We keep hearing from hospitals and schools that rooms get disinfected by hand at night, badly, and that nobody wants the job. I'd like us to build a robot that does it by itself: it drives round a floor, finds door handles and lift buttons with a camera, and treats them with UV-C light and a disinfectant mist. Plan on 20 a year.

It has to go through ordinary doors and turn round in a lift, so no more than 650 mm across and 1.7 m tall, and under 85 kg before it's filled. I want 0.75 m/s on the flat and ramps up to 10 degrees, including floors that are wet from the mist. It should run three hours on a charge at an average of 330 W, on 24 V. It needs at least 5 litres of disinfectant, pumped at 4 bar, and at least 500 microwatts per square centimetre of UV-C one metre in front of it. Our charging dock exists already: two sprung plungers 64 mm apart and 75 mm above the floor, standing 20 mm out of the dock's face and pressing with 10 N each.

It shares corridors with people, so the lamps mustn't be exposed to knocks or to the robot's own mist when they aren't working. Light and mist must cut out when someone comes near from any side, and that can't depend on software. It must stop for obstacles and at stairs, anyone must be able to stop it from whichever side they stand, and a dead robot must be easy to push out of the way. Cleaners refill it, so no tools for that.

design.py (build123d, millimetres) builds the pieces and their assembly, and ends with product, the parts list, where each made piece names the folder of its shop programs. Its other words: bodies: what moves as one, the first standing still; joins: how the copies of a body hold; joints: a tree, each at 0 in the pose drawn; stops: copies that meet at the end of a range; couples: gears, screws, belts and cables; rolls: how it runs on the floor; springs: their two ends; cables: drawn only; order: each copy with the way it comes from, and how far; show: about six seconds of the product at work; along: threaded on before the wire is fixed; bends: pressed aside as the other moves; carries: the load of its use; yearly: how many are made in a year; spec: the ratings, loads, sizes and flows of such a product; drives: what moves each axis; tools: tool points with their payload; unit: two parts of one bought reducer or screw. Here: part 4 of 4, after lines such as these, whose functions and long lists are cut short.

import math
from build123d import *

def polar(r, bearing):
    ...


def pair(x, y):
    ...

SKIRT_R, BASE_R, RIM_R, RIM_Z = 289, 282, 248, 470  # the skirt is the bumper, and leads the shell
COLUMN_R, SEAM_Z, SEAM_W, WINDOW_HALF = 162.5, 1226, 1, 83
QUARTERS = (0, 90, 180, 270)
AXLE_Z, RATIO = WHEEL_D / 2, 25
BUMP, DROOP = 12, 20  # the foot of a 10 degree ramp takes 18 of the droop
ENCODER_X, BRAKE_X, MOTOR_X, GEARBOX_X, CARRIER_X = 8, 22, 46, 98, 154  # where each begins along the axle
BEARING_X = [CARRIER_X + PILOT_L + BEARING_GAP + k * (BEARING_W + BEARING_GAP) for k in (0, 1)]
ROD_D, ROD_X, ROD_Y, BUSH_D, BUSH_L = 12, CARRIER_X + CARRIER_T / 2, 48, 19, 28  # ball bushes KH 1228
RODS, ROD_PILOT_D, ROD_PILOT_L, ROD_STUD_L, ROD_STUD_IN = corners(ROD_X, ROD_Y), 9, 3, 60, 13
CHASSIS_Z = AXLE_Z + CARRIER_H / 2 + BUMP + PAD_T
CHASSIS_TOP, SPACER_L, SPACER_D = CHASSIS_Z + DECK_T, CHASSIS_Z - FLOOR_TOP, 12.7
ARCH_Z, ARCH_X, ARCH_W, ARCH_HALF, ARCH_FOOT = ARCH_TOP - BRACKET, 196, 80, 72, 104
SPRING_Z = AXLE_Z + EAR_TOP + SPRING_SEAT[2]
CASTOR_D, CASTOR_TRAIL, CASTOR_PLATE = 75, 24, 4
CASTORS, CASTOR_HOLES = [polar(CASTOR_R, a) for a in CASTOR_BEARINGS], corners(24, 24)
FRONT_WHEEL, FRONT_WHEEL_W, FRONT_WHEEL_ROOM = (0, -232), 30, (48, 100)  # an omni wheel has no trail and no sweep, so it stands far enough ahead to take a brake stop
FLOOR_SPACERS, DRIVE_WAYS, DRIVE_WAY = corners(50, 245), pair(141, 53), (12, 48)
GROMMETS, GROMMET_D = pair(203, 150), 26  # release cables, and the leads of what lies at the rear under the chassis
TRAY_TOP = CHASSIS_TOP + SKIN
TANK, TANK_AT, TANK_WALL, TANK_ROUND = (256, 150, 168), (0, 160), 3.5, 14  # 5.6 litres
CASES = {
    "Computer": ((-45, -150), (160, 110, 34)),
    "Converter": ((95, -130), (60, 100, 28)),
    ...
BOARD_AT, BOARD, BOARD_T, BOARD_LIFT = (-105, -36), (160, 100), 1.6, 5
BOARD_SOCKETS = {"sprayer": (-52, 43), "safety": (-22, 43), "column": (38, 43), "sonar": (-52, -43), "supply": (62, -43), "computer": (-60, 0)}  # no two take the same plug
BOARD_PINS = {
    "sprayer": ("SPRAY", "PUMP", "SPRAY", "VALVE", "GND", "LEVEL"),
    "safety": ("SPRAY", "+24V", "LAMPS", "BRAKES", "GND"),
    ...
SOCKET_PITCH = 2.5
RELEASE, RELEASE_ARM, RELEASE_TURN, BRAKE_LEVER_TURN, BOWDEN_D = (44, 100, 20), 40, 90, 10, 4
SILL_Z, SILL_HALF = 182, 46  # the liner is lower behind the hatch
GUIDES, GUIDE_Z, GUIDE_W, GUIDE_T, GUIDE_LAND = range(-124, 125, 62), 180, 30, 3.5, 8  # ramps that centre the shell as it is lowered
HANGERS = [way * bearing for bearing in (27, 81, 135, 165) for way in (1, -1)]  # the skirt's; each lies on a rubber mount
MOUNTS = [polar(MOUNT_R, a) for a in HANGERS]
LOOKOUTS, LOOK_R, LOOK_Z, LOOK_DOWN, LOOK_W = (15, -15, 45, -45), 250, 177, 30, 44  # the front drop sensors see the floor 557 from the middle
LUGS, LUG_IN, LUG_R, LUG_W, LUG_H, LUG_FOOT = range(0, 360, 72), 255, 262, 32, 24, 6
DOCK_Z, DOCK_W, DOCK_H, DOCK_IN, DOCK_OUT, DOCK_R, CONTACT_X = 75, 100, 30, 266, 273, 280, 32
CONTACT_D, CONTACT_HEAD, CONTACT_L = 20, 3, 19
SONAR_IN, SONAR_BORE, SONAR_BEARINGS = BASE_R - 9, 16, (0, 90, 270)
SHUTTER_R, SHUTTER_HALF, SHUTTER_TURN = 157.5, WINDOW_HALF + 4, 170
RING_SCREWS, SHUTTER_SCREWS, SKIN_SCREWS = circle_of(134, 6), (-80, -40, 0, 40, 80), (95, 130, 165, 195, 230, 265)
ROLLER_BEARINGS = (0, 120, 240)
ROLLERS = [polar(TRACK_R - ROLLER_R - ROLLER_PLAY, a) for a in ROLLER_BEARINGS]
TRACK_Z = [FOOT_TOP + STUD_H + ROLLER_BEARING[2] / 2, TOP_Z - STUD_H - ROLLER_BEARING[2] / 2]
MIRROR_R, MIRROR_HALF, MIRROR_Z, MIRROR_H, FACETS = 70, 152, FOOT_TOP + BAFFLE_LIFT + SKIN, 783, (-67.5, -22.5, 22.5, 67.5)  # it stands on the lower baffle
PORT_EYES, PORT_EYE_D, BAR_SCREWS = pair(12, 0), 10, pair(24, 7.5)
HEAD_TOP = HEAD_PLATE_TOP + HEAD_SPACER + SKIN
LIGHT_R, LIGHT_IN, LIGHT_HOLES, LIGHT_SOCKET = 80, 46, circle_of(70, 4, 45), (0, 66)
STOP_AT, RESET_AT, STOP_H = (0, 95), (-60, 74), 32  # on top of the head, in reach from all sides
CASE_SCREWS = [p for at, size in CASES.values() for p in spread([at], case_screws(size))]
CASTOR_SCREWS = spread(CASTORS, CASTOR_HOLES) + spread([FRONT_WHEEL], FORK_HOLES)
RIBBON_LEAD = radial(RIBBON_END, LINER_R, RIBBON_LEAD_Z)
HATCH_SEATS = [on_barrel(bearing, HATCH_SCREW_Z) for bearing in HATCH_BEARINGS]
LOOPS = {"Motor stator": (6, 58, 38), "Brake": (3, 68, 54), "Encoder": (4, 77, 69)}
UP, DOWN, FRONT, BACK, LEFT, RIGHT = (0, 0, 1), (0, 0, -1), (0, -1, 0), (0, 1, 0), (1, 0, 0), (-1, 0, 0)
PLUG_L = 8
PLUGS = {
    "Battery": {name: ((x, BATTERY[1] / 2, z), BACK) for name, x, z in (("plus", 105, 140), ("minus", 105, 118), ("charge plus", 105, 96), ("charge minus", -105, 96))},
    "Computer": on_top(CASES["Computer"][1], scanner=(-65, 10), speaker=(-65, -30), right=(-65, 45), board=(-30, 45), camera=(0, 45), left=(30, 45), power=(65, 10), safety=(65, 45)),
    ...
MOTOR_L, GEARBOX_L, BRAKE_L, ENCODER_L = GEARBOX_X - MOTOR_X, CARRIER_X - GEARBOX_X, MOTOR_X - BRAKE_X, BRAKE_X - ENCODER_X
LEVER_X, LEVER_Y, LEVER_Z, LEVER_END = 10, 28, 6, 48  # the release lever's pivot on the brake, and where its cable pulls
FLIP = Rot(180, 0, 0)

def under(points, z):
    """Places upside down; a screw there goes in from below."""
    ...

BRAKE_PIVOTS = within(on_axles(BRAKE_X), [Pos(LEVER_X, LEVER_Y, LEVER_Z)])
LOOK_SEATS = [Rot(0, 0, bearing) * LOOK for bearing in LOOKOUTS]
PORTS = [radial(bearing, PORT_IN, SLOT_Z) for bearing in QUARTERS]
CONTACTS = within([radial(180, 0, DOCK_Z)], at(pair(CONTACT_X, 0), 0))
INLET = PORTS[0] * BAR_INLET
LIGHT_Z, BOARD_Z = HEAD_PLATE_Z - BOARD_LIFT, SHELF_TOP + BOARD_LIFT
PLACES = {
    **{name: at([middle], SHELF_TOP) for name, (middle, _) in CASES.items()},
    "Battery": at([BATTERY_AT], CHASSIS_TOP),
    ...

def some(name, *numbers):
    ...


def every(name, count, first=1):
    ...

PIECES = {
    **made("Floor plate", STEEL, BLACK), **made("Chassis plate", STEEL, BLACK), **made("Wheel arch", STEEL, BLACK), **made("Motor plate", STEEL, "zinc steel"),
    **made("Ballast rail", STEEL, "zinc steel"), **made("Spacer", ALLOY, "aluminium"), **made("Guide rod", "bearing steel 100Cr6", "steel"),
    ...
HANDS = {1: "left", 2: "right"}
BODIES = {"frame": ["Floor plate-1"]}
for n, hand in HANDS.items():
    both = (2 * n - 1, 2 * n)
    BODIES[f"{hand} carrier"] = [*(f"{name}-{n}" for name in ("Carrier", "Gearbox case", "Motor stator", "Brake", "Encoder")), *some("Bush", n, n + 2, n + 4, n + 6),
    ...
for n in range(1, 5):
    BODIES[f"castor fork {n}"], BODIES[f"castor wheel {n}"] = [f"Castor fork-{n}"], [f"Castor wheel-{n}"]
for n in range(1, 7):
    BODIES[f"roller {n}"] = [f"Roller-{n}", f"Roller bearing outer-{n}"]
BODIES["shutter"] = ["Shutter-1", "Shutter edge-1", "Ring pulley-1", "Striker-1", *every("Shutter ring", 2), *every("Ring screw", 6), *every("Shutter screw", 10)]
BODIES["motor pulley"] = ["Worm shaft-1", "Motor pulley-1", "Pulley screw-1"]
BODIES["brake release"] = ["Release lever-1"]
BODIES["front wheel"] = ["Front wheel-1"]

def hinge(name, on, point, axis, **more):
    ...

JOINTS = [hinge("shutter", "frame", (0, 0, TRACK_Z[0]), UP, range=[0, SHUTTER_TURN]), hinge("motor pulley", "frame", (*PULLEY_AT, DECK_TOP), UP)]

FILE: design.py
for hand, way in zip(HANDS.values(), (1, -1)):
    JOINTS += [{"name": f"{hand} springing", "type": "slide", "on": "frame", "moves": f"{hand} carrier", "at": [way * ROD_X, ROD_Y, AXLE_Z], "axis": UP, "range": [-DROOP, BUMP]},
               hinge(f"{hand} wheel", f"{hand} carrier", (way * BEARING_X[1], 0, AXLE_Z), LEFT), hinge(f"{hand} rotor", f"{hand} carrier", (way * MOTOR_X, 0, AXLE_Z), LEFT)]
JOINTS += [hinge("brake release", "frame", PLACES["Release base"][0].position, BACK, range=[0, RELEASE_TURN], holds_by=["Release lever-1", "Release base-1"])]
JOINTS += [hinge(f"{hand} brake lever", f"{hand} carrier", pivot.position, way, range=[0, BRAKE_LEVER_TURN]) for hand, pivot, way in zip(HANDS.values(), BRAKE_PIVOTS, (DOWN, UP))]
for n, (x, y) in enumerate(CASTORS, 1):
    JOINTS += [hinge(f"castor fork {n}", "frame", (x, y, CHASSIS_Z - 16), UP), hinge(f"castor wheel {n}", f"castor fork {n}", (x, y + CASTOR_TRAIL, CASTOR_D / 2), LEFT)]
JOINTS += [hinge("front wheel", "frame", (*FRONT_WHEEL, CASTOR_D / 2), LEFT)]
JOINTS += [hinge(f"roller {n + 1}", "frame", (*ROLLERS[n % 3], TRACK_Z[n // 3]), UP) for n in range(6)]

JOINS = [
    *[[f"Bush-{k}", f"Carrier-{2 - k % 2}", "press"] for k in range(1, 9)],
    *[[f"Tyre-{n}", f"Hub-{n}", "press"] for n in HANDS],
    *[[f"Axle bearing inner-{k}", f"Axle-{(k + 1) // 2}", "press"] for k in range(1, 5)],
    *[[f"Roller bearing outer-{k}", f"Roller-{k}", "press"] for k in range(1, 7)],
    *[[dowel, "Column foot-1", "press"] for dowel in every("Foot dowel", 2)],
    ["Striker-1", "Shutter ring-2", "press"], ["Lance bung-1", "Tank-1", "press"], ["Filler cap-1", "Tank-1", "press"],
    *[[grommet, "Chassis plate-1", "press"] for grommet in every("Chassis grommet", 2) + every("Drive grommet", 2)],
    *[[grommet, "Reflector-1", "press"] for grommet in every("Lead grommet", 4)],
    *[[f"Column grommet-{k}", "Column foot-1" if k < 3 else "Top plate-1", "press"] for k in range(1, 5)],
    *[[pad, "Chassis plate-1", "glue"] for pad in every("Stop pad", 2)], *[[ring, "Floor plate-1", "glue"] for ring in every("Stop ring", 4)],
    ["Cushion-1", "Battery guard-1", "glue"], ["Tank-1", "Drip tray-1", "rests"],
    *[[piece, "Liner-1", "glue"] for piece in ["Scanner window-1", "Contact block-1", "Bumper switch-1", *every("Liner lug", len(LUGS)), *every("Lookout", len(LOOKOUTS)), *every("Shell guide", len(GUIDES))]],
    *[[hanger, "Skirt-1", "glue"] for hanger in every("Skirt hanger", len(HANGERS))],
    *[[piece, "Shell-1", "glue"] for piece in ["Dish-1", *every("Sonar seat", 3)]],
    *[[nut, "Shell-1", "press"] for nut in every("Hatch nut", 2)], *[[hook, "Hatch-1", "glue"] for hook in every("Hatch hook", 2)],
    *[[f"Sonar-{k}", f"Sonar seat-{k}", "glue"] for k in range(1, 4)], ["Sonar-4", "Contact block-1", "glue"],
    ["Dish seal-1", "Dish-1", "press"], ["Gully-1", "Dish-1", "glue"], ["Shutter edge-1", "Shutter-1", "glue"], ["Lap strip-1", "Lap tape-1", "glue"],
    *[[piece, "Rear skin-1", "glue"] for piece in ["Lap tape-1", *every("Light seal", 2)]],
    *[[f"UV lamp-{k}", f"Lamp clip-{k}", "snap"] for k in range(1, 5)],
    *[[flange, "Neck tube-1", "weld"] for flange in every("Neck flange", 2)],  # TIG fillets
    ["Diffuser-1", "Neck cover-1", "glue"], ["Visor-1", "Head shell-1", "glue"],
    ["Shutter reserve-1", "Output board-1", "glue"],  # and soldered
]


def first(*names):
    return {"put": list(names)}


def put(names, way, travel=40):
    return {"put": [names] if isinstance(names, str) else names, "from": [round(v, 6) for v in way], "travel": travel}


def group(name, *steps):
    return {"group": name, "steps": list(steps)}


def outward(bearing):
    return (*polar(1, bearing), 0)


def drive_steps(n):
    """One wheel drive, built on the bench."""
    out, back, key_side = (LEFT, RIGHT, DOWN) if n == 1 else (RIGHT, LEFT, UP)
    bearing = lambda k: [f"Axle bearing inner-{k}", f"Axle bearing outer-{k}"]
    return [
        group(f"axle {n}", first(f"Axle-{n}"), put(bearing(2 * n - 1), out, 90), put([f"Inner sleeve-{n}", f"Outer sleeve-{2 * n}"], out, 80), put(bearing(2 * n), out, 70)),
        group(f"wheel {n}", first(f"Hub-{n}"), put(f"Tyre-{n}", back, 50)),
        group(f"drive {n}", first(f"Carrier-{n}"), put(some("Bush", n, n + 2), UP), put(some("Bush", n + 4, n + 6), DOWN),
              put(f"@axle {n}", back, 110), put(f"Outer sleeve-{2 * n - 1}", back),
              put([f"{name}-{n}" for name in ("Gearbox case", "Gearbox output", "Motor stator", "Motor rotor", "Brake", "Brake lever", "Encoder")], back),
              put(every("Gearbox screw", 4, 4 * n - 3), back, 170), put(f"Wheel sleeve-{n}", out, 50), put(f"Wheel key-{n}", key_side, 10),
              put(f"@wheel {n}", out, 70), put(f"Wheel washer-{n}", out), put(f"Wheel nut-{n}", out)),
    ]


def roller_steps(n):
    toward_plate = DOWN if n <= 3 else UP
    return group(f"roller {n}", first(f"Roller-{n}"), put([f"Roller bearing inner-{n}", f"Roller bearing outer-{n}"], toward_plate, 20), put(f"Roller stud-{n}", toward_plate, 20))


def track_steps(numbers, way):
    """Three rollers are slid outward into their ring and screwed to the plate."""
    return [*[put(f"@roller {n}", outward(a + 180), 8) for n, a in zip(numbers, ROLLER_BEARINGS)], put(some("Roller washer", *numbers), way, 15), put(some("Roller screw", *numbers), way)]


ORDER = [
    *drive_steps(1), *drive_steps(2), *[roller_steps(n) for n in range(1, 7)],
    group("chassis", first("Chassis plate-1"), put(every("Chassis grommet", 2) + every("Drive grommet", 2), UP), put(every("Stop pad", 2), DOWN), put(every("Deck post", 4), UP), put(every("Post screw", 8), DOWN),
          put(every("Slot nut", 4, 21), UP, 180), put(every("Shelf post", 2), UP), put(some("Shelf screw", 3, 4), DOWN),
          *[put([f"Castor plate-{n}", f"Castor fork-{n}", f"Castor wheel-{n}"], DOWN) for n in range(1, 5)], put(["Front fork-1", "Front wheel-1"], DOWN),
          put(every("Castor screw", len(CASTOR_SCREWS)), DOWN, 10), put(every("Skirt mount", len(MOUNTS)), UP)),
    group("guard", first("Battery guard-1"), put("Cushion-1", DOWN, 180)),
    *[group(f"arch {n}", first(f"Wheel arch-{n}"), put(f"Spacer-{n + 4}", UP), put(f"Shelf screw-{n}", DOWN)) for n in HANDS],
    group("fuses", first("Service panel-1"), put(["Fuse block-1", "Main switch-1"], BACK, 60), put(every("Fuse block screw", 2), BACK), put("Panel nut-2", FRONT, 60)),
    group("release", first("Service panel-2"), put(["Release base-1", "Release lever-1"], BACK), put(every("Fuse block screw", 2, 3), BACK)),
    group("tank", first("Tank-1"), put(["Suction lance-1", "Lance bung-1"], UP, 180), put("Filler cap-1", UP)),
    group("hatch", first("Hatch-1"), put(every("Hatch hook", 2), FRONT)),
    *[group(f"lookout {k}", first(f"Lookout-{k}"), put(f"Drop sensor-{k + 2}", Plane(seat).z_dir), put(every("Lookout screw", 2, 2 * k - 1), Plane(seat).z_dir)) for k, seat in enumerate(LOOK_SEATS, 1)],
    group("contacts", first("Contact block-1"), put(every("Charge contact", 2), BACK), put(every("Contact washer", 2), FRONT), put(every("Contact nut", 2), FRONT)),
    group("drum", first("Liner-1"), put("Scanner window-1", BACK), *[put(f"Liner lug-{k}", outward(a + 180)) for k, a in enumerate(LUGS, 1)],
          *[put(f"@lookout {k}", outward(a + 180)) for k, a in enumerate(LOOKOUTS, 1)], {"put": ["Bumper switch-1"], "in_place": "wound"},
          *[put(f"Shell guide-{k}", outward(a)) for k, a in enumerate(GUIDES, 1)], put("@contacts", BACK), put("Sonar-4", FRONT),
          put("Skirt-1", DOWN, 130),  # dry, and 3 clear of the switch; it stands on a 16 mm block while its hangers are bonded from inside
          *[put(f"Skirt hanger-{k}", outward(a + 180)) for k, a in enumerate(HANGERS, 1)]),
    group("shelf", first("Shelf-1"), put([f"{name}-1" for name in CASES], UP), put(every("Case screw", len(CASE_SCREWS)), UP),
          put(every("Board spacer", 6), UP), put("Output board-1", UP), put("Shutter reserve-1", UP), put(every("Board screw", 6), UP), put("Speaker-1", DOWN), put(every("Speaker screw", 2), DOWN)),
    group("lamps", first("Reflector-1"),
          *[step for k, a in enumerate(FACETS, 1) for step in (put([f"Lamp holder-{k}", f"Lamp clip-{k}", f"Lead grommet-{k}"], outward(a)), put(every("Holder screw", 4, 4 * k - 3), outward(a + 180), 10))]),
    group("lower ring", first("Ring pulley-1"), put("Shutter ring-1", UP), put(every("Ring screw", 6), UP)),
    group("upper ring", first("Shutter ring-2"), put("Striker-1", UP)),
    group("neck", first("Neck flange-1"), put("Neck tube-1", UP), put("Neck flange-2", UP)),
    group("sprayer", first("Nozzle bar-1"), put(every("Nozzle", 2), FRONT), put("Hose fitting-1", LEFT)),
    group("front port", first("Slot port-1"), put("@sprayer", BACK), put(every("Bar screw", 2), BACK)),
    *[group(f"port {k + 1}", first(f"Slot port-{k + 1}"), put(f"Person sensor-{k}", outward(a + 180)), put(every("Sensor screw", 2, 2 * k - 1), outward(a + 180))) for k, a in enumerate(QUARTERS[1:], 1)],
    group("top", first("Top plate-1"), put(some("Column grommet", 3, 4), DOWN), put("@neck", UP), put(every("Lower neck screw", 4), DOWN), put(["@front port", "@port 2", "@port 3", "@port 4"], UP), put(every("Port screw", 8), DOWN),
          put(every("Buffer", 2), DOWN), put(every("End switch", 2), UP), put(every("End switch nut", 2), UP), put("Fan-2", UP), put(every("Fan screw", 4, 5), UP), put(every("Cap spacer", 4), UP),
          put("@upper ring", DOWN), *track_steps((4, 5, 6), DOWN), put(every("Baffle spacer", 3, 4), DOWN), put("Baffle-2", DOWN), put(every("Baffle screw", 3, 4), DOWN)),
    group("foot", first("Column foot-1"), put(every("Column grommet", 2), UP), put(every("Foot dowel", 2), DOWN), put(every("Column post", 3), UP), put(every("Lower post screw", 6), DOWN),
          put("@lower ring", UP, 880), *track_steps((1, 2, 3), UP), put(every("Baffle spacer", 3), UP), put("Baffle-1", UP, 850), put(every("Baffle screw", 3), UP),
          put(every("Slot nut", 20), UP, 800), put("@top", UP, 60), put(every("Upper post screw", 6), UP)),
    group("rear skin", first("Rear skin-1"), put("Lap tape-1", UP), put("Lap strip-1", UP), *[put(f"Light seal-{k}", outward(180 + way * WINDOW_HALF), 20) for k, way in ((1, 1), (2, -1))]),
    group("shutter", first("Shutter-1"), put("Shutter edge-1", outward(-SHUTTER_HALF - 90), 20)),
    group("column", first("Deck-1"), put("@foot", UP), put(every("Foot washer", 6), DOWN), put(every("Foot screw", 6), DOWN), put("Fan-1", DOWN), put(every("Fan screw", 4), DOWN),
          put("Motor plate-1", UP), put(every("Worm motor screw", 4, 5), UP), put(["Worm motor-1", "Worm shaft-1"], DOWN, 50), put(every("Worm motor screw", 4), UP),
          put("Motor pulley-1", UP), put("Pulley screw-1", LEFT, 15),
          {"put": ["Belt-1"], "in_place": "wound"}),  # a closed belt, slipped down over the column and laid round both pulleys
    group("cover", first("Shell-1"), *[put(f"Hatch nut-{k}", -Plane(seat).z_dir, 10) for k, seat in enumerate(HATCH_SEATS, 1)], put("Dish-1", DOWN, 320), put("Gully-1", DOWN, 260),
          *[put(f"{name}-{k}", outward(a + 180)) for name in ("Sonar seat", "Sonar") for k, a in enumerate(SONAR_BEARINGS, 1)]),
    group("neck cover", first("Neck cover-1"), put("Diffuser-1", UP)),
    group("camera", first("Camera bracket-1"), put("Camera-1", FRONT), put(every("Camera screw", 2), BACK)),
    group("head", first("Head plate-1"), put(every("Board spacer", 4, 7), DOWN), put("Light board-1", DOWN), put(every("Board screw", 4, 7), DOWN),
          put(every("Near sensor", 3), DOWN), put(every("Near sensor screw", 6), DOWN),
          put("@camera", UP), put(every("Bracket screw", 2), UP), put(every("Front sensor", 2), UP), put(every("Front sensor screw", 4), UP), put(every("Head spacer", 3), UP)),
    group("lid", first("Head shell-1"), put("Visor-1", BACK), put(["Stop button-1", "Reset button-1"], UP, 60), put(some("Panel nut", 1, 3), DOWN, 60)),

    first("Floor plate-1"), put(every("Guide rod", 4) + every("Spacer", 4), UP), put(every("Floor screw", 4), DOWN, 18), put(every("Stop ring", 4), UP, 190),
    put(every("Drop sensor", 2), UP), put(every("Drop sensor screw", 4), UP), put(["@drive 1", "@drive 2"], UP, 190),
    put(every("Rod washer", 4), DOWN, 10), put(every("Rod screw", 4), DOWN, 15),  # tightened once the carriers have set the rods' pitch
    put("@chassis", UP, 190), put(every("Chassis screw", 4), UP), put(every("Rod stud", 4), UP), put(every("Spring washer", 4), UP, 150), put(every("Wheel spring", 4), UP, 150),
    put(["@arch 1", "@arch 2"], UP, 150), put(every("Rod nut", 4), UP, 50), put(every("Arch screw", 8), UP),  # the nuts, on their long studs, draw the arches down against the springs
    put(every("Motor driver", 2), UP), put(every("Driver screw", 4), UP), put("Scanner-1", UP), put(every("Scanner screw", 4), UP),
    put("Drip tray-1", UP), put(["Pump-1", "Valve-1", "Tank stop-1"], UP), put(every("Pump screw", 6) + every("Tank stop screw", 2), UP),
    put("Battery-1", UP), put("@guard", UP, 190), put(every("Guard screw", 4), UP),
    put("@drum", UP, 380), put(every("Lug washer", len(LUGS)), UP), put(every("Lug screw", len(LUGS)), UP),
    put(every("Hanger washer", len(HANGERS)), UP), put(every("Hanger screw", len(HANGERS)), UP),  # tightened with a 3 mm shim on the switch at each hanger
    put(["@fuses", "@release"], UP, 190), put(every("Panel screw", 4), BACK),
    put("@shelf", UP, 120), put(every("Shelf screw", 4, 5), UP),  # the base is cabled now, from above and in the open
    put("@column", UP, 200), put(every("Deck screw", 8), UP),  # its one plug is mated from the rear
    put(every("Ballast rail", 2), UP, 10), put(every("Rail screw", 4), BACK), put(every("Ballast", 4), BACK, 20), put(every("Ballast screw", 8), BACK, 150),
    put(every("Cable clamp", 6), BACK), put(every("Clamp screw", 6), BACK),
    {"put": ["@lamps"], "path": [[0, 0, 3], [0, -200, 0]]}, put(every("Reflector screw", 6), FRONT),
    *[put(f"UV lamp-{k}", outward(a), 60) for k, a in enumerate(FACETS, 1)],
    put("Lamp guard-1", FRONT, 200), put(every("Lamp guard washer", 4), FRONT, 150), put(every("Lamp guard screw", 4), FRONT, 150),
    {"put": ["@shutter"], "path": [[0, 0, 8], [0, -300, 0]]}, *[put(some("Shutter screw", k, k + 5), outward(a), 15) for k, a in enumerate(SHUTTER_SCREWS, 1)],
    put("@rear skin", UP, 1100), *[put(f"Skin screw-{k}", outward(a), 12) for k, a in enumerate(SKIN_SCREWS, 1)],
    put(every("Dish spacer", 4), UP), put("@cover", UP, 1300), put(every("Dish screw", 4), UP), {"put": ["Dish seal-1"], "in_place": "wound"},
    {"put": ["@tank"], "path": [[0, 0, SILL_Z + 2 - TRAY_TOP], [0, 220, 0]]}, {"put": ["@hatch"], "path": [[0, 0, 8], [0, 150, 0]]},
    *[put(f"Hatch screw-{k}", Plane(seat).z_dir, 15) for k, seat in enumerate(HATCH_SEATS, 1)],
    put("Cap-1", UP, 230), put(every("Cap screw", 4), UP), put("@neck cover", UP, 150),
    put("@head", UP), put(every("Upper neck screw", 4), UP), put(every("Cover screw", 3), UP), put("@lid", UP, 90), put(every("Head screw", 3), UP),
]

# ---------------------------------------------------------------- cables and hoses

BEND = 3.6  # radius of a cable's bends, in its diameters
RED, GREY, HOSE = "#b01818 rubber", "#77797d rubber", "#dfe6ea plastic"


def lead(on):
    """Where a cable begins, and the way that it leaves."""
    return Plane(on).origin, Plane(on).z_dir


def plug(unit, name, copy=1):
    point, way = PLUGS[unit][name]
    return lead(PLACES[unit][copy - 1] * Plane(point, z_dir=way).location * Pos(0, 0, PLUG_L))


def socket(name, net=None):
    """On the output board: the whole plug, or the lead that leaves it at one net."""
    nets = BOARD_PINS[name]
    along = SOCKET_PITCH * (nets.index(net) - (len(nets) - 1) / 2) if net else 0
    return lead(Pos(BOARD_AT) * Pos(*BOARD_SOCKETS[name], BOARD_Z + BOARD_T + 2) * Pos(along, 0))


def station(body, point, way):
    return [body, [round(v, 2) for v in point], [round(v, 3) for v in way]]


def rounded(body, d, corners):
    """Points and directions along straights that meet in round bends."""
    ways = [(b - a).normalized() for a, b in zip(corners, corners[1:])]
    stations = [(corners[0], ways[0])]
    for corner, before, after in zip(corners[1:], ways, ways[1:]):
        stations += [(corner - before * BEND * d, before), (corner + after * BEND * d, after)]
    stations.append((corners[-1], ways[-1]))
    return [station(body, *now) for last, now in zip([None, *stations], stations) if not last or (now[0] - last[0]).length > 0.5]


def lead_out(d, point, way):
    """A slanted plug has a straight of its own before the first bend."""
    return [point] if max(map(abs, way)) > 0.999 else [point, point + way * BEND * d]


def cable(d, start, way, end, finish="black rubber"):
    """way names each straight by its axis and the coordinate that it runs to; a bare axis runs to the end's coordinate."""
    corners, tail = lead_out(d, *start), lead_out(d, *end)
    for axis, *to in way.split():
        corner, k = list(corners[-1]), "xyz".index(axis)
        corner[k] = float("".join(to)) if to else tuple(tail[-1])[k]
        corners.append(Vector(corner))
    return {"d": d, "finish": finish, "through": rounded("frame", d, corners + tail[:-1])}


def riser(unit, n):
    return lead(Pos(DRIVE_WAYS[n - 1][0], LOOPS[unit][2], CHASSIS_TOP + 3))


def sprung(unit, n, way, end):
    """From a wheel drive: a slack loop takes up the springing."""
    d, loop_y, rise_y = LOOPS[unit]
    (point, _), fixed, x = plug(unit, *PLUGS[unit], n), cable(d, riser(unit, n), way, end), DRIVE_WAYS[n - 1][0]
    corner = Vector(point.X, loop_y, point.Z)
    loop = rounded(f"{HANDS[n]} carrier", d, [point, corner, corner + Vector(math.copysign(BEND * d, x), 0, 0)])
    return fixed | {"through": [*loop, ["frame", [x, rise_y, CHASSIS_Z], list(UP)], *fixed["through"]]}


BOWDEN_BEND = 24
BOWDEN_TIES = {1: [(-170, 98, 86), (-50, 98, 104)], 2: [(-175, 91, 70)]}  # under the chassis plate; the sheath is slack from the last one on


def bowden(n):
    """From the release lever's crank to a brake's lever."""
    hand, out, r = HANDS[n], Vector((LEFT, RIGHT)[n - 1]), BOWDEN_BEND
    crank, mouth = (PLACES["Release base"][0] * Pos(0, -4, 13)).position, plug("Release base", hand)[0]
    x, y = GROMMETS[1][0] + 3 * out.X, GROMMETS[1][1] - 5
    stop, eye = ((PLACES["Brake"][n - 1] * Pos(LEVER_X, LEVER_END, z)).position for z in (BRAKE_L, LEVER_Z + 1.5))
    bow = stop + out * r + Vector(BACK) * r
    fixed = [(point, DOWN) for point in (mouth + Vector(UP) * 2 * PLUG_L, mouth, (x, y, CHASSIS_TOP + 3), (x, y, CHASSIS_Z))] + [(point, LEFT) for point in BOWDEN_TIES[n]]
    loop = [(bow + Vector(-r, r, 0), LEFT), (bow, FRONT), (stop, -out)]
    return {"d": BOWDEN_D, "finish": GREY, "through": [station("brake release", crank, DOWN), *(station("frame", *s) for s in fixed),
                                                       *(station(f"{hand} carrier", *s) for s in loop), station(f"{hand} brake lever", eye, -out)]}


STUDS = [lead(p * Pos(0, 0, DOCK_OUT - CONTACT_L) * FLIP) for p in CONTACTS]
LIGHT_PLUG, NOZZLE_INLET = lead(Pos(*LIGHT_SOCKET, LIGHT_Z + 2)), lead(INLET * Pos(0, 0, 13))
RIBBON_PLUGS = [lead(RIBBON_LEAD * p) for p in under(pair(1.6, 0), -5)]

# Supply rails
#   24 V (29.2 V at full charge) from the 50 Ah battery, through the 40 A fuse and the main switch to the fuse block's first bank, in 6 mm2:
#     converter (7.5 A fuse, 0.75 mm2) and safety relay (2 A fuse), which feeds the brakes, two relay coils and the person, drop and tilt sensors.
#   24 V switched, through the contactor to the second bank, in 6 mm2: two motor drivers (5 A, 10 A peak; 15 A fuses, 1.5 mm2),
#     lamp relay and ballasts (10 A; 15 A fuse, 1.5 mm2), output board (2 A; 5 A fuse, 0.75 mm2). Each branch carries its own minus.
#   19 V, 2.1 A, from the converter: computer, which gives 5 V, 0.6 A to the camera and drives the loudspeaker.
#   12 V, 0.3 A, from the converter: scanner.  5 V, 0.2 A, from the output board: its controller and the sonars.
# Who drives what; each has its own cable below
#   Wheel motors and encoders: the driver on their wheel arch, on the computer's CAN bus.
#   Pump (0.8 A), valve, fans and light board: switched outputs of the output board. It sprays only with the shutter shut and the fans off.
#   Shutter motor (0.6 A): the board's bridge. Its end switches and the tank's level switch: the board's inputs.
#     When the switched 24 V fails, the board closes the shutter from its capacitor bank; a diode keeps the rest of the rail off it.
#     The bank charges at 0.5 A, to spare the fuse, and the shutter opens only once the bank holds 22 V.
#   Sonars: one RS-485 line from the board. Scanner and camera: the computer.
#   Brakes (0.25 A) and the lamp relay's coil: outputs of the safety relay. The board can ask for them, not force them.
# The stop circuit is wired, and needs neither computer nor board
#   Stop button (two channels): the safety relay takes the torque off both drivers, cuts the brake coils and drops the contactor.
#     The coils lie ahead of the contactor, so a coasting motor cannot feed them.
#   Brake release (two channels): its contacts open as the lever leaves its home detent, and the torque stays off until it is back.
#     After either stop, the reset button must be pressed.
#   Person sensors (eight, two break contacts each, in series): it drops the lamp relay and cuts the sprayer's supply.
#     Three look out of the cap's slots, two ahead through the visor, and three down over the lit floor, in front and at its sides.
#     Mirror contacts of lamp relay and contactor return in their coil cables; if the lamp relay welds, it drops the contactor.
#   Scanner: with anything in its stop field, 300 ahead of the skirt, the relay stops the robot and then allows 0.15 m/s.
#     The bumper guards that creep and reversing, which is never faster.
#   Drop sensors (two chains of contacts) and bumper: torque off and brakes shut.
#     The relay reads both wheels from the drivers' encoder outputs. Until the contact has closed again it allows 0.15 m/s,
#     and only the way opposite to that which tripped it; any other motion shuts the brakes until a reset.
#   Tilt sensor: on more than 3 degrees the relay allows 0.3 m/s, from which the stop down a wet slope of 10 degrees takes 140.
#   The relay's status port gives the computer every input and output: it learns the cause of a stop,
#     and goes again over a stretch where lamps or sprayer were dropped.
# The column has one plug. The tank's hose and level lead part at the lance.
# Cables in the base are tied to plates and posts, and those to cover and head shell have a loop and a plug; these are left out
CABLES = [
    # Supply
    cable(5, plug("Battery", "plus"), "y56 z304 x z y", plug("Fuse block", "plus"), RED),
    cable(5, plug("Battery", "minus"), "y40 z200 x z y", plug("Fuse block", "minus")),
    cable(4, STUDS[0], "y208 z104 x-172 y157 x-208 z180 x-136 y76 z x y", plug("Battery", "charge minus")),
    cable(4, STUDS[1], "y208 z104 x172 y148 x208 z164 x136 y28 x z y", plug("Battery", "charge plus"), RED),
    cable(5, plug("Fuse block", "to_switch"), "y68 x200 z x y", plug("Main switch", "in"), RED),
    cable(5, plug("Main switch", "out"), "y60 x204 z y96 x y", plug("Fuse block", "from_switch"), RED),
    cable(5, plug("Fuse block", "to_contactor"), "y96 z356 x y z", plug("Contactor", "supply"), RED),
    cable(5, plug("Contactor", "load"), "z360 x128 y84 z x y", plug("Fuse block", "from_contactor"), RED),
    cable(4, plug("Fuse block", "converter"), "y104 z360 x200 y x z", plug("Converter", "supply")),
    cable(3, plug("Fuse block", "relay"), "y112 z368 y84 x112 y x z", plug("Safety relay", "supply")),
    cable(4, plug("Fuse block", "board"), "y100 z376 y-24 x z328 y z", socket("supply")),
    cable(5, plug("Fuse block", "lamps"), "y100 x188 y64 z292 x z356 y z", plug("Lamp relay", "supply")),
    cable(4, plug("Converter", "computer"), "z356 y-104 x y z", plug("Computer", "power")),
    cable(3, plug("Converter", "scanner"), "z348 x48 y-228 z216 y-196 z y x", plug("Scanner", "power")),
    # Stop circuit
    cable(3, plug("Safety relay", "contactor"), "z352 y-96 x y z", plug("Contactor", "coil")),
    cable(3, plug("Safety relay", "lamps"), "z364 y-80 x y z", plug("Lamp relay", "coil")),
    cable(4, plug("Safety relay", "stop_and_reset"), "z372 x76 y x z", plug("Column socket", "stop_in")),
    cable(3, plug("Safety relay", "person"), "z348 y-44 z376 x-32 z352 y60 x y z", plug("Column socket", "person_in"), GREY),
    cable(3, socket("safety"), "z344 y x z", plug("Safety relay", "board"), GREY),
    cable(3, plug("Safety relay", "bumper"), "z344 x-48 y20 z308 x y z", RIBBON_PLUGS[0], GREY),
    cable(3, plug("Safety relay", "bumper_return"), "z348 x-208 y-16 x y z", RIBBON_PLUGS[1], GREY),
    cable(4, plug("Column socket", "stop"), "y76 z376 x-40 z412 x33 y106 z1244 y16 x z1452 y z", plug("Stop button", "contacts")),
    cable(3, plug("Reset button", "contact"), "z1456 y52 x y z", plug("Stop button", "reset")),
    cable(3, plug("Safety relay", "release"), "z356 y64 x z y", plug("Release base", "contacts"), GREY),
    cable(3, plug("Safety relay", "scanner"), "z348 x-24 y-236 z272 y z152 x-48 z x", plug("Scanner", "fields"), GREY),
    cable(3, plug("Safety relay", "tilt"), "x z340 y z", plug("Tilt sensor", "contacts"), GREY),
    cable(3, plug("Safety relay", "status"), "z380 y-80 z356 x-4 y x z", plug("Computer", "safety"), GREY),
    cable(3, plug("Column socket", "person"), "y80 z424 x28 y103 z1236 y60 x56 z y x", plug("Person sensor", "in"), GREY),
    cable(3, plug("Person sensor", "out"), "x112 y96 x y", plug("Person sensor", "in", 2), GREY),
    cable(3, plug("Person sensor", "out", 2), "y108 x-96 y x", plug("Person sensor", "in", 3), GREY),
    cable(3, plug("Person sensor", "out", 3), "x-44 y56 z1244 y0 x-16 z1492 y x z", plug("Front sensor", "in", 2), GREY),
    cable(3, plug("Front sensor", "out", 2), "z1492 y-120 x y z", plug("Front sensor", "in"), GREY),
    cable(3, plug("Front sensor", "out"), "z1488 y z x", plug("Near sensor", "in", 2), GREY),
    cable(3, plug("Near sensor", "out", 2), "x92 y-92 x y", plug("Near sensor", "in"), GREY),
    cable(3, plug("Near sensor", "out"), "y-92 x-92 y x", plug("Near sensor", "in", 3), GREY),
    cable(3, plug("Safety relay", "front_drop"), "z376 y x200 z284 x z", plug("Drop sensor", "in", 5), GREY),
    cable(3, plug("Drop sensor", "out", 5), "x138 y-192 x y", plug("Drop sensor", "in", 3), GREY),
    cable(3, plug("Drop sensor", "out", 3), "z220 x z", plug("Drop sensor", "in", 4), GREY),
    cable(3, plug("Drop sensor", "out", 4), "y-192 x-138 y x", plug("Drop sensor", "in", 6), GREY),
    cable(3, plug("Safety relay", "rear_drop"), "z358 x-40 y54 x-146 z176 y152 x-200 z94 x-176 y200 x y z", plug("Drop sensor", "in", 2), GREY),
    cable(3, plug("Drop sensor", "out", 2), "z68 y224 x y z", plug("Drop sensor", "in"), GREY),
    # Left wheel
    cable(5, plug("Fuse block", "left"), "y96 x232 y z276 x z", plug("Motor driver", "supply")),
    cable(3, plug("Computer", "left"), "z364 x96 z332 x z288 y z", plug("Motor driver", "bus"), GREY),
    cable(3, plug("Safety relay", "left_driver"), "z344 y-96 x220 z292 y-28 x z256 y z", plug("Motor driver", "stop"), GREY),
    cable(3, plug("Safety relay", "left_speed"), "x76 y24 x112 z260 x140 y x z", plug("Motor driver", "speed"), GREY),
    sprung("Motor stator", 1, "z152 y-12 z268 x y z", plug("Motor driver", "motor")),
    sprung("Encoder", 1, "z160 y-4 z260 x y z", plug("Motor driver", "encoder")),
    sprung("Brake", 1, "z152 y32 x164 z204 x136 y0 z292 x96 z344 y x z", plug("Safety relay", "left_brake")),
    bowden(1),
    # Right wheel
    cable(5, plug("Fuse block", "right"), "y104 x204 z376 y x-232 z288 x z", plug("Motor driver", "supply", 2)),
    cable(3, plug("Computer", "right"), "z356 x z288 y12 z264 y z", plug("Motor driver", "bus", 2), GREY),
    cable(3, plug("Safety relay", "right_driver"), "z376 x-220 z280 y x z", plug("Motor driver", "stop", 2), GREY),
    cable(3, plug("Safety relay", "right_speed"), "z348 x y32 z260 y z", plug("Motor driver", "speed", 2), GREY),
    sprung("Motor stator", 2, "z268 x y z", plug("Motor driver", "motor", 2)),
    sprung("Encoder", 2, "z260 x y z", plug("Motor driver", "encoder", 2)),
    sprung("Brake", 2, "z292 x-32 y76 z344 y x z", plug("Safety relay", "right_brake")),
    bowden(2),
    # Computer
    cable(3, plug("Computer", "board"), "z356 y z332 x z", socket("computer"), GREY),
    cable(4, plug("Computer", "scanner"), "z360 y-232 z260 y-184 x-52 z y x", plug("Scanner", "data"), GREY),
    cable(3, plug("Computer", "speaker"), "z356 x-88 y-244 z x y", plug("Speaker", "sound")),
    cable(4, plug("Computer", "camera"), "z360 x-84 y x z", plug("Column socket", "camera_in"), GREY),
    cable(4, plug("Column socket", "camera"), "y76 x-4 z368 x-48 z436 x-80 y106 x-33 z1244 y8 x z y", plug("Camera", "data"), GREY),
    # Lamps, shutter, fans and light
    cable(5, plug("Lamp relay", "ballasts"), "z356 x16 y-72 x y z", plug("Column socket", "lamps_in")),
    cable(4, socket("column"), "z352 x y z", plug("Column socket", "board")),
    cable(5, plug("Column socket", "lamps"), "y80 z424 y44 x4 y88 z x y", plug("Ballast", "in", 4)),
    cable(5, plug("Ballast", "out", 4), "y88 x z y", plug("Ballast", "in", 3)),
    cable(5, plug("Ballast", "out", 3), "y88 x z y", plug("Ballast", "in", 2)),
    cable(5, plug("Ballast", "out", 2), "y88 x z y", plug("Ballast", "in")),
    cable(4, plug("Ballast", "lamp"), "z508 x-20 y-56 x y z", plug("Lamp holder", "lamp"), "white rubber"),
    cable(4, plug("Ballast", "lamp", 2), "z508 y-16 x-84 y x z", plug("Lamp holder", "lamp", 2), "white rubber"),
    cable(4, plug("Ballast", "lamp", 3), "z500 x-24 y x z", plug("Lamp holder", "lamp", 3), "white rubber"),
    cable(4, plug("Ballast", "lamp", 4), "z508 x20 y-56 x y z", plug("Lamp holder", "lamp", 4), "white rubber"),
    cable(4, plug("Column socket", "shutter"), "y84 x120 z y x", plug("Worm motor", "motor")),
    cable(3, plug("Column socket", "shut"), "y72 z340 x36 z444 y100 z1236 y x60 z1296 x z", plug("End switch", "signal"), GREY),
    cable(3, plug("Column socket", "open"), "y80 z428 y104 x-27 z1236 y56 x-52 z1296 y x z", plug("End switch", "signal", 2), GREY),
    cable(3, plug("Column socket", "lower fan"), "y72 z y48 x-52 y x", plug("Fan", "motor")),
    cable(3, plug("Column socket", "upper fan"), "y84 x-38 z340 y60 z440 y103 z1240 y60 z y x", plug("Fan", "motor", 2)),
    cable(3, plug("Column socket", "light"), "y80 z364 y56 z424 x-68 z448 x-35 y99 z1228 y8 x12 z1448 x36 y x z", LIGHT_PLUG),
    # Sonars
    cable(3, socket("sonar"), "z320 y x z", plug("Sonar", "in", 3), GREY),
    cable(3, plug("Sonar", "out", 3), "z244 y-24 x-140 y-212 z304 x y z", plug("Sonar", "in"), GREY),
    cable(3, plug("Sonar", "out"), "z244 y-184 x140 y-24 x z304 y z", plug("Sonar", "in", 2), GREY),
    cable(3, plug("Sonar", "out", 2), "z244 x232 y156 x208 z108 x184 y120 x y z", plug("Sonar", "in", 4), GREY),
    # Sprayer
    cable(3, socket("sprayer", "PUMP"), "z320 y60 z284 x y z", plug("Pump", "motor")),
    cable(3, socket("sprayer", "VALVE"), "z320 y58 z286 y x z", plug("Valve", "coil")),
    cable(3, socket("sprayer", "LEVEL"), "z320 y60 z x48 y x", plug("Suction lance", "level"), GREY),
    cable(6, plug("Suction lance", "hose"), "y76 z200 x y z", plug("Pump", "in"), HOSE),
    cable(4, plug("Pump", "out"), "x", plug("Valve", "in"), HOSE),
    cable(4, plug("Valve", "out"), "x112 y64 z324 x36 z432 x-29 y99 z1228 y68 x48 z y-76 x80 y x", NOZZLE_INLET, HOSE),
]

product = {
    "name": "UV and spray disinfection robot",
    "yearly": 20,
    "pieces": PIECES,
    "bodies": BODIES,
    "joins": JOINS,
    "joints": JOINTS,
    "stops": [{"joint": f"{hand} springing", "at": end, "between": [f"Carrier-{n}", f"{stop}-{n}"]} for n, hand in HANDS.items() for end, stop in ((-DROOP, "Stop ring"), (BUMP, "Stop pad"))]
    + [{"joint": "brake release", "at": end, "between": ["Release lever-1", "Release base-1"]} for end in (0, RELEASE_TURN)],
    "couples": [
        *[{"follows": f"{hand} rotor", "drive": f"{hand} wheel", "ratio": RATIO, "between": [f"Motor rotor-{n}", f"Gearbox output-{n}"], "unit": True} for n, hand in HANDS.items()],
        *[{"follows": f"{hand} brake lever", "drive": "brake release", "ratio": BRAKE_LEVER_TURN / RELEASE_TURN, "cable": True} for n, hand in HANDS.items()],
        {"follows": "motor pulley", "drive": "shutter", "between": ["Motor pulley-1", "Ring pulley-1"], "belt": "Belt-1"},
        *[{"follows": f"roller {n}", "drive": "shutter", "between": [f"Roller-{n}", f"Shutter ring-{(n + 2) // 3}"], "friction": True} for n in range(1, 7)],
    ],
    "bends": [[seal, edge] for seal in every("Light seal", 2) for edge in ("Shutter-1", "Shutter edge-1")] + [["Dish seal-1", "Shutter-1"]],
    "springs": [{"copy": f"Wheel spring-{k}", "from": ["left carrier" if x > 0 else "right carrier", [x, y, SPRING_Z]], "to": ["frame", [x, y, ARCH_Z]]} for k, (x, y) in enumerate(RODS, 1)],
    "drives": [
        # Top speed 0.84 m/s; a slope of 10 degrees with a full tank takes 5.2 N m and a grip of 0.41, where the siped tyres have 0.45 wet
        *[{"joint": f"{hand} wheel", "by": [f"Motor stator-{n}", f"Motor rotor-{n}"], "rated": 6.5, "peak": 13, "speed": 690, "brake": True} for n, hand in HANDS.items()],
        # The pulley's slip hub limits the closing edge to 25 N, and lets a hand push it back without power; the worm holds the shutter
        {"joint": "shutter", "by": ["Worm motor-1", "Worm shaft-1"], "rated": 4, "peak": 4, "speed": 60},
    ],
    "rolls": {"along": FRONT, "wheels": [*[[f"{hand} wheel", f"Tyre-{n}"] for n, hand in HANDS.items()], *[[f"castor wheel {n}", f"Castor wheel-{n}"] for n in range(1, 5)], ["front wheel", "Front wheel-1"]]},
    "tools": [{"on": "Tank-1", "at": [*TANK_AT, TRAY_TOP + TANK[2] / 2], "payload_kg": 5.6}],
    "carries": [{"on": ["Tank-1"], "newtons": 55}],
    "cables": CABLES,
    "order": ORDER,
    "show": [
        {"move": {"roll": 500}, "seconds": 1.5},
        {"move": {"shutter": SHUTTER_TURN}, "seconds": 2.8},
        {"light": True, "seconds": 0.7},
        {"move": {"roll": 800}, "seconds": 1.5},
    ],
    "spec": {"size": [2 * SKIRT_R, None, round(HEAD_TOP + STOP_H)], "grams": 65000, "volts": 24, "watts": 330, "run_hours": 3,
             "loads": [{"in": "Nozzle bar-1", "bar": 4}],
             "flows": [{"of": "water", "bar": 4, "in": list((INLET * Pos(0, 0, 12)).position), "out": list((PORTS[0] * Pos(x, y, 13)).position), "bore": 2} for x, y in PORT_EYES]},
}
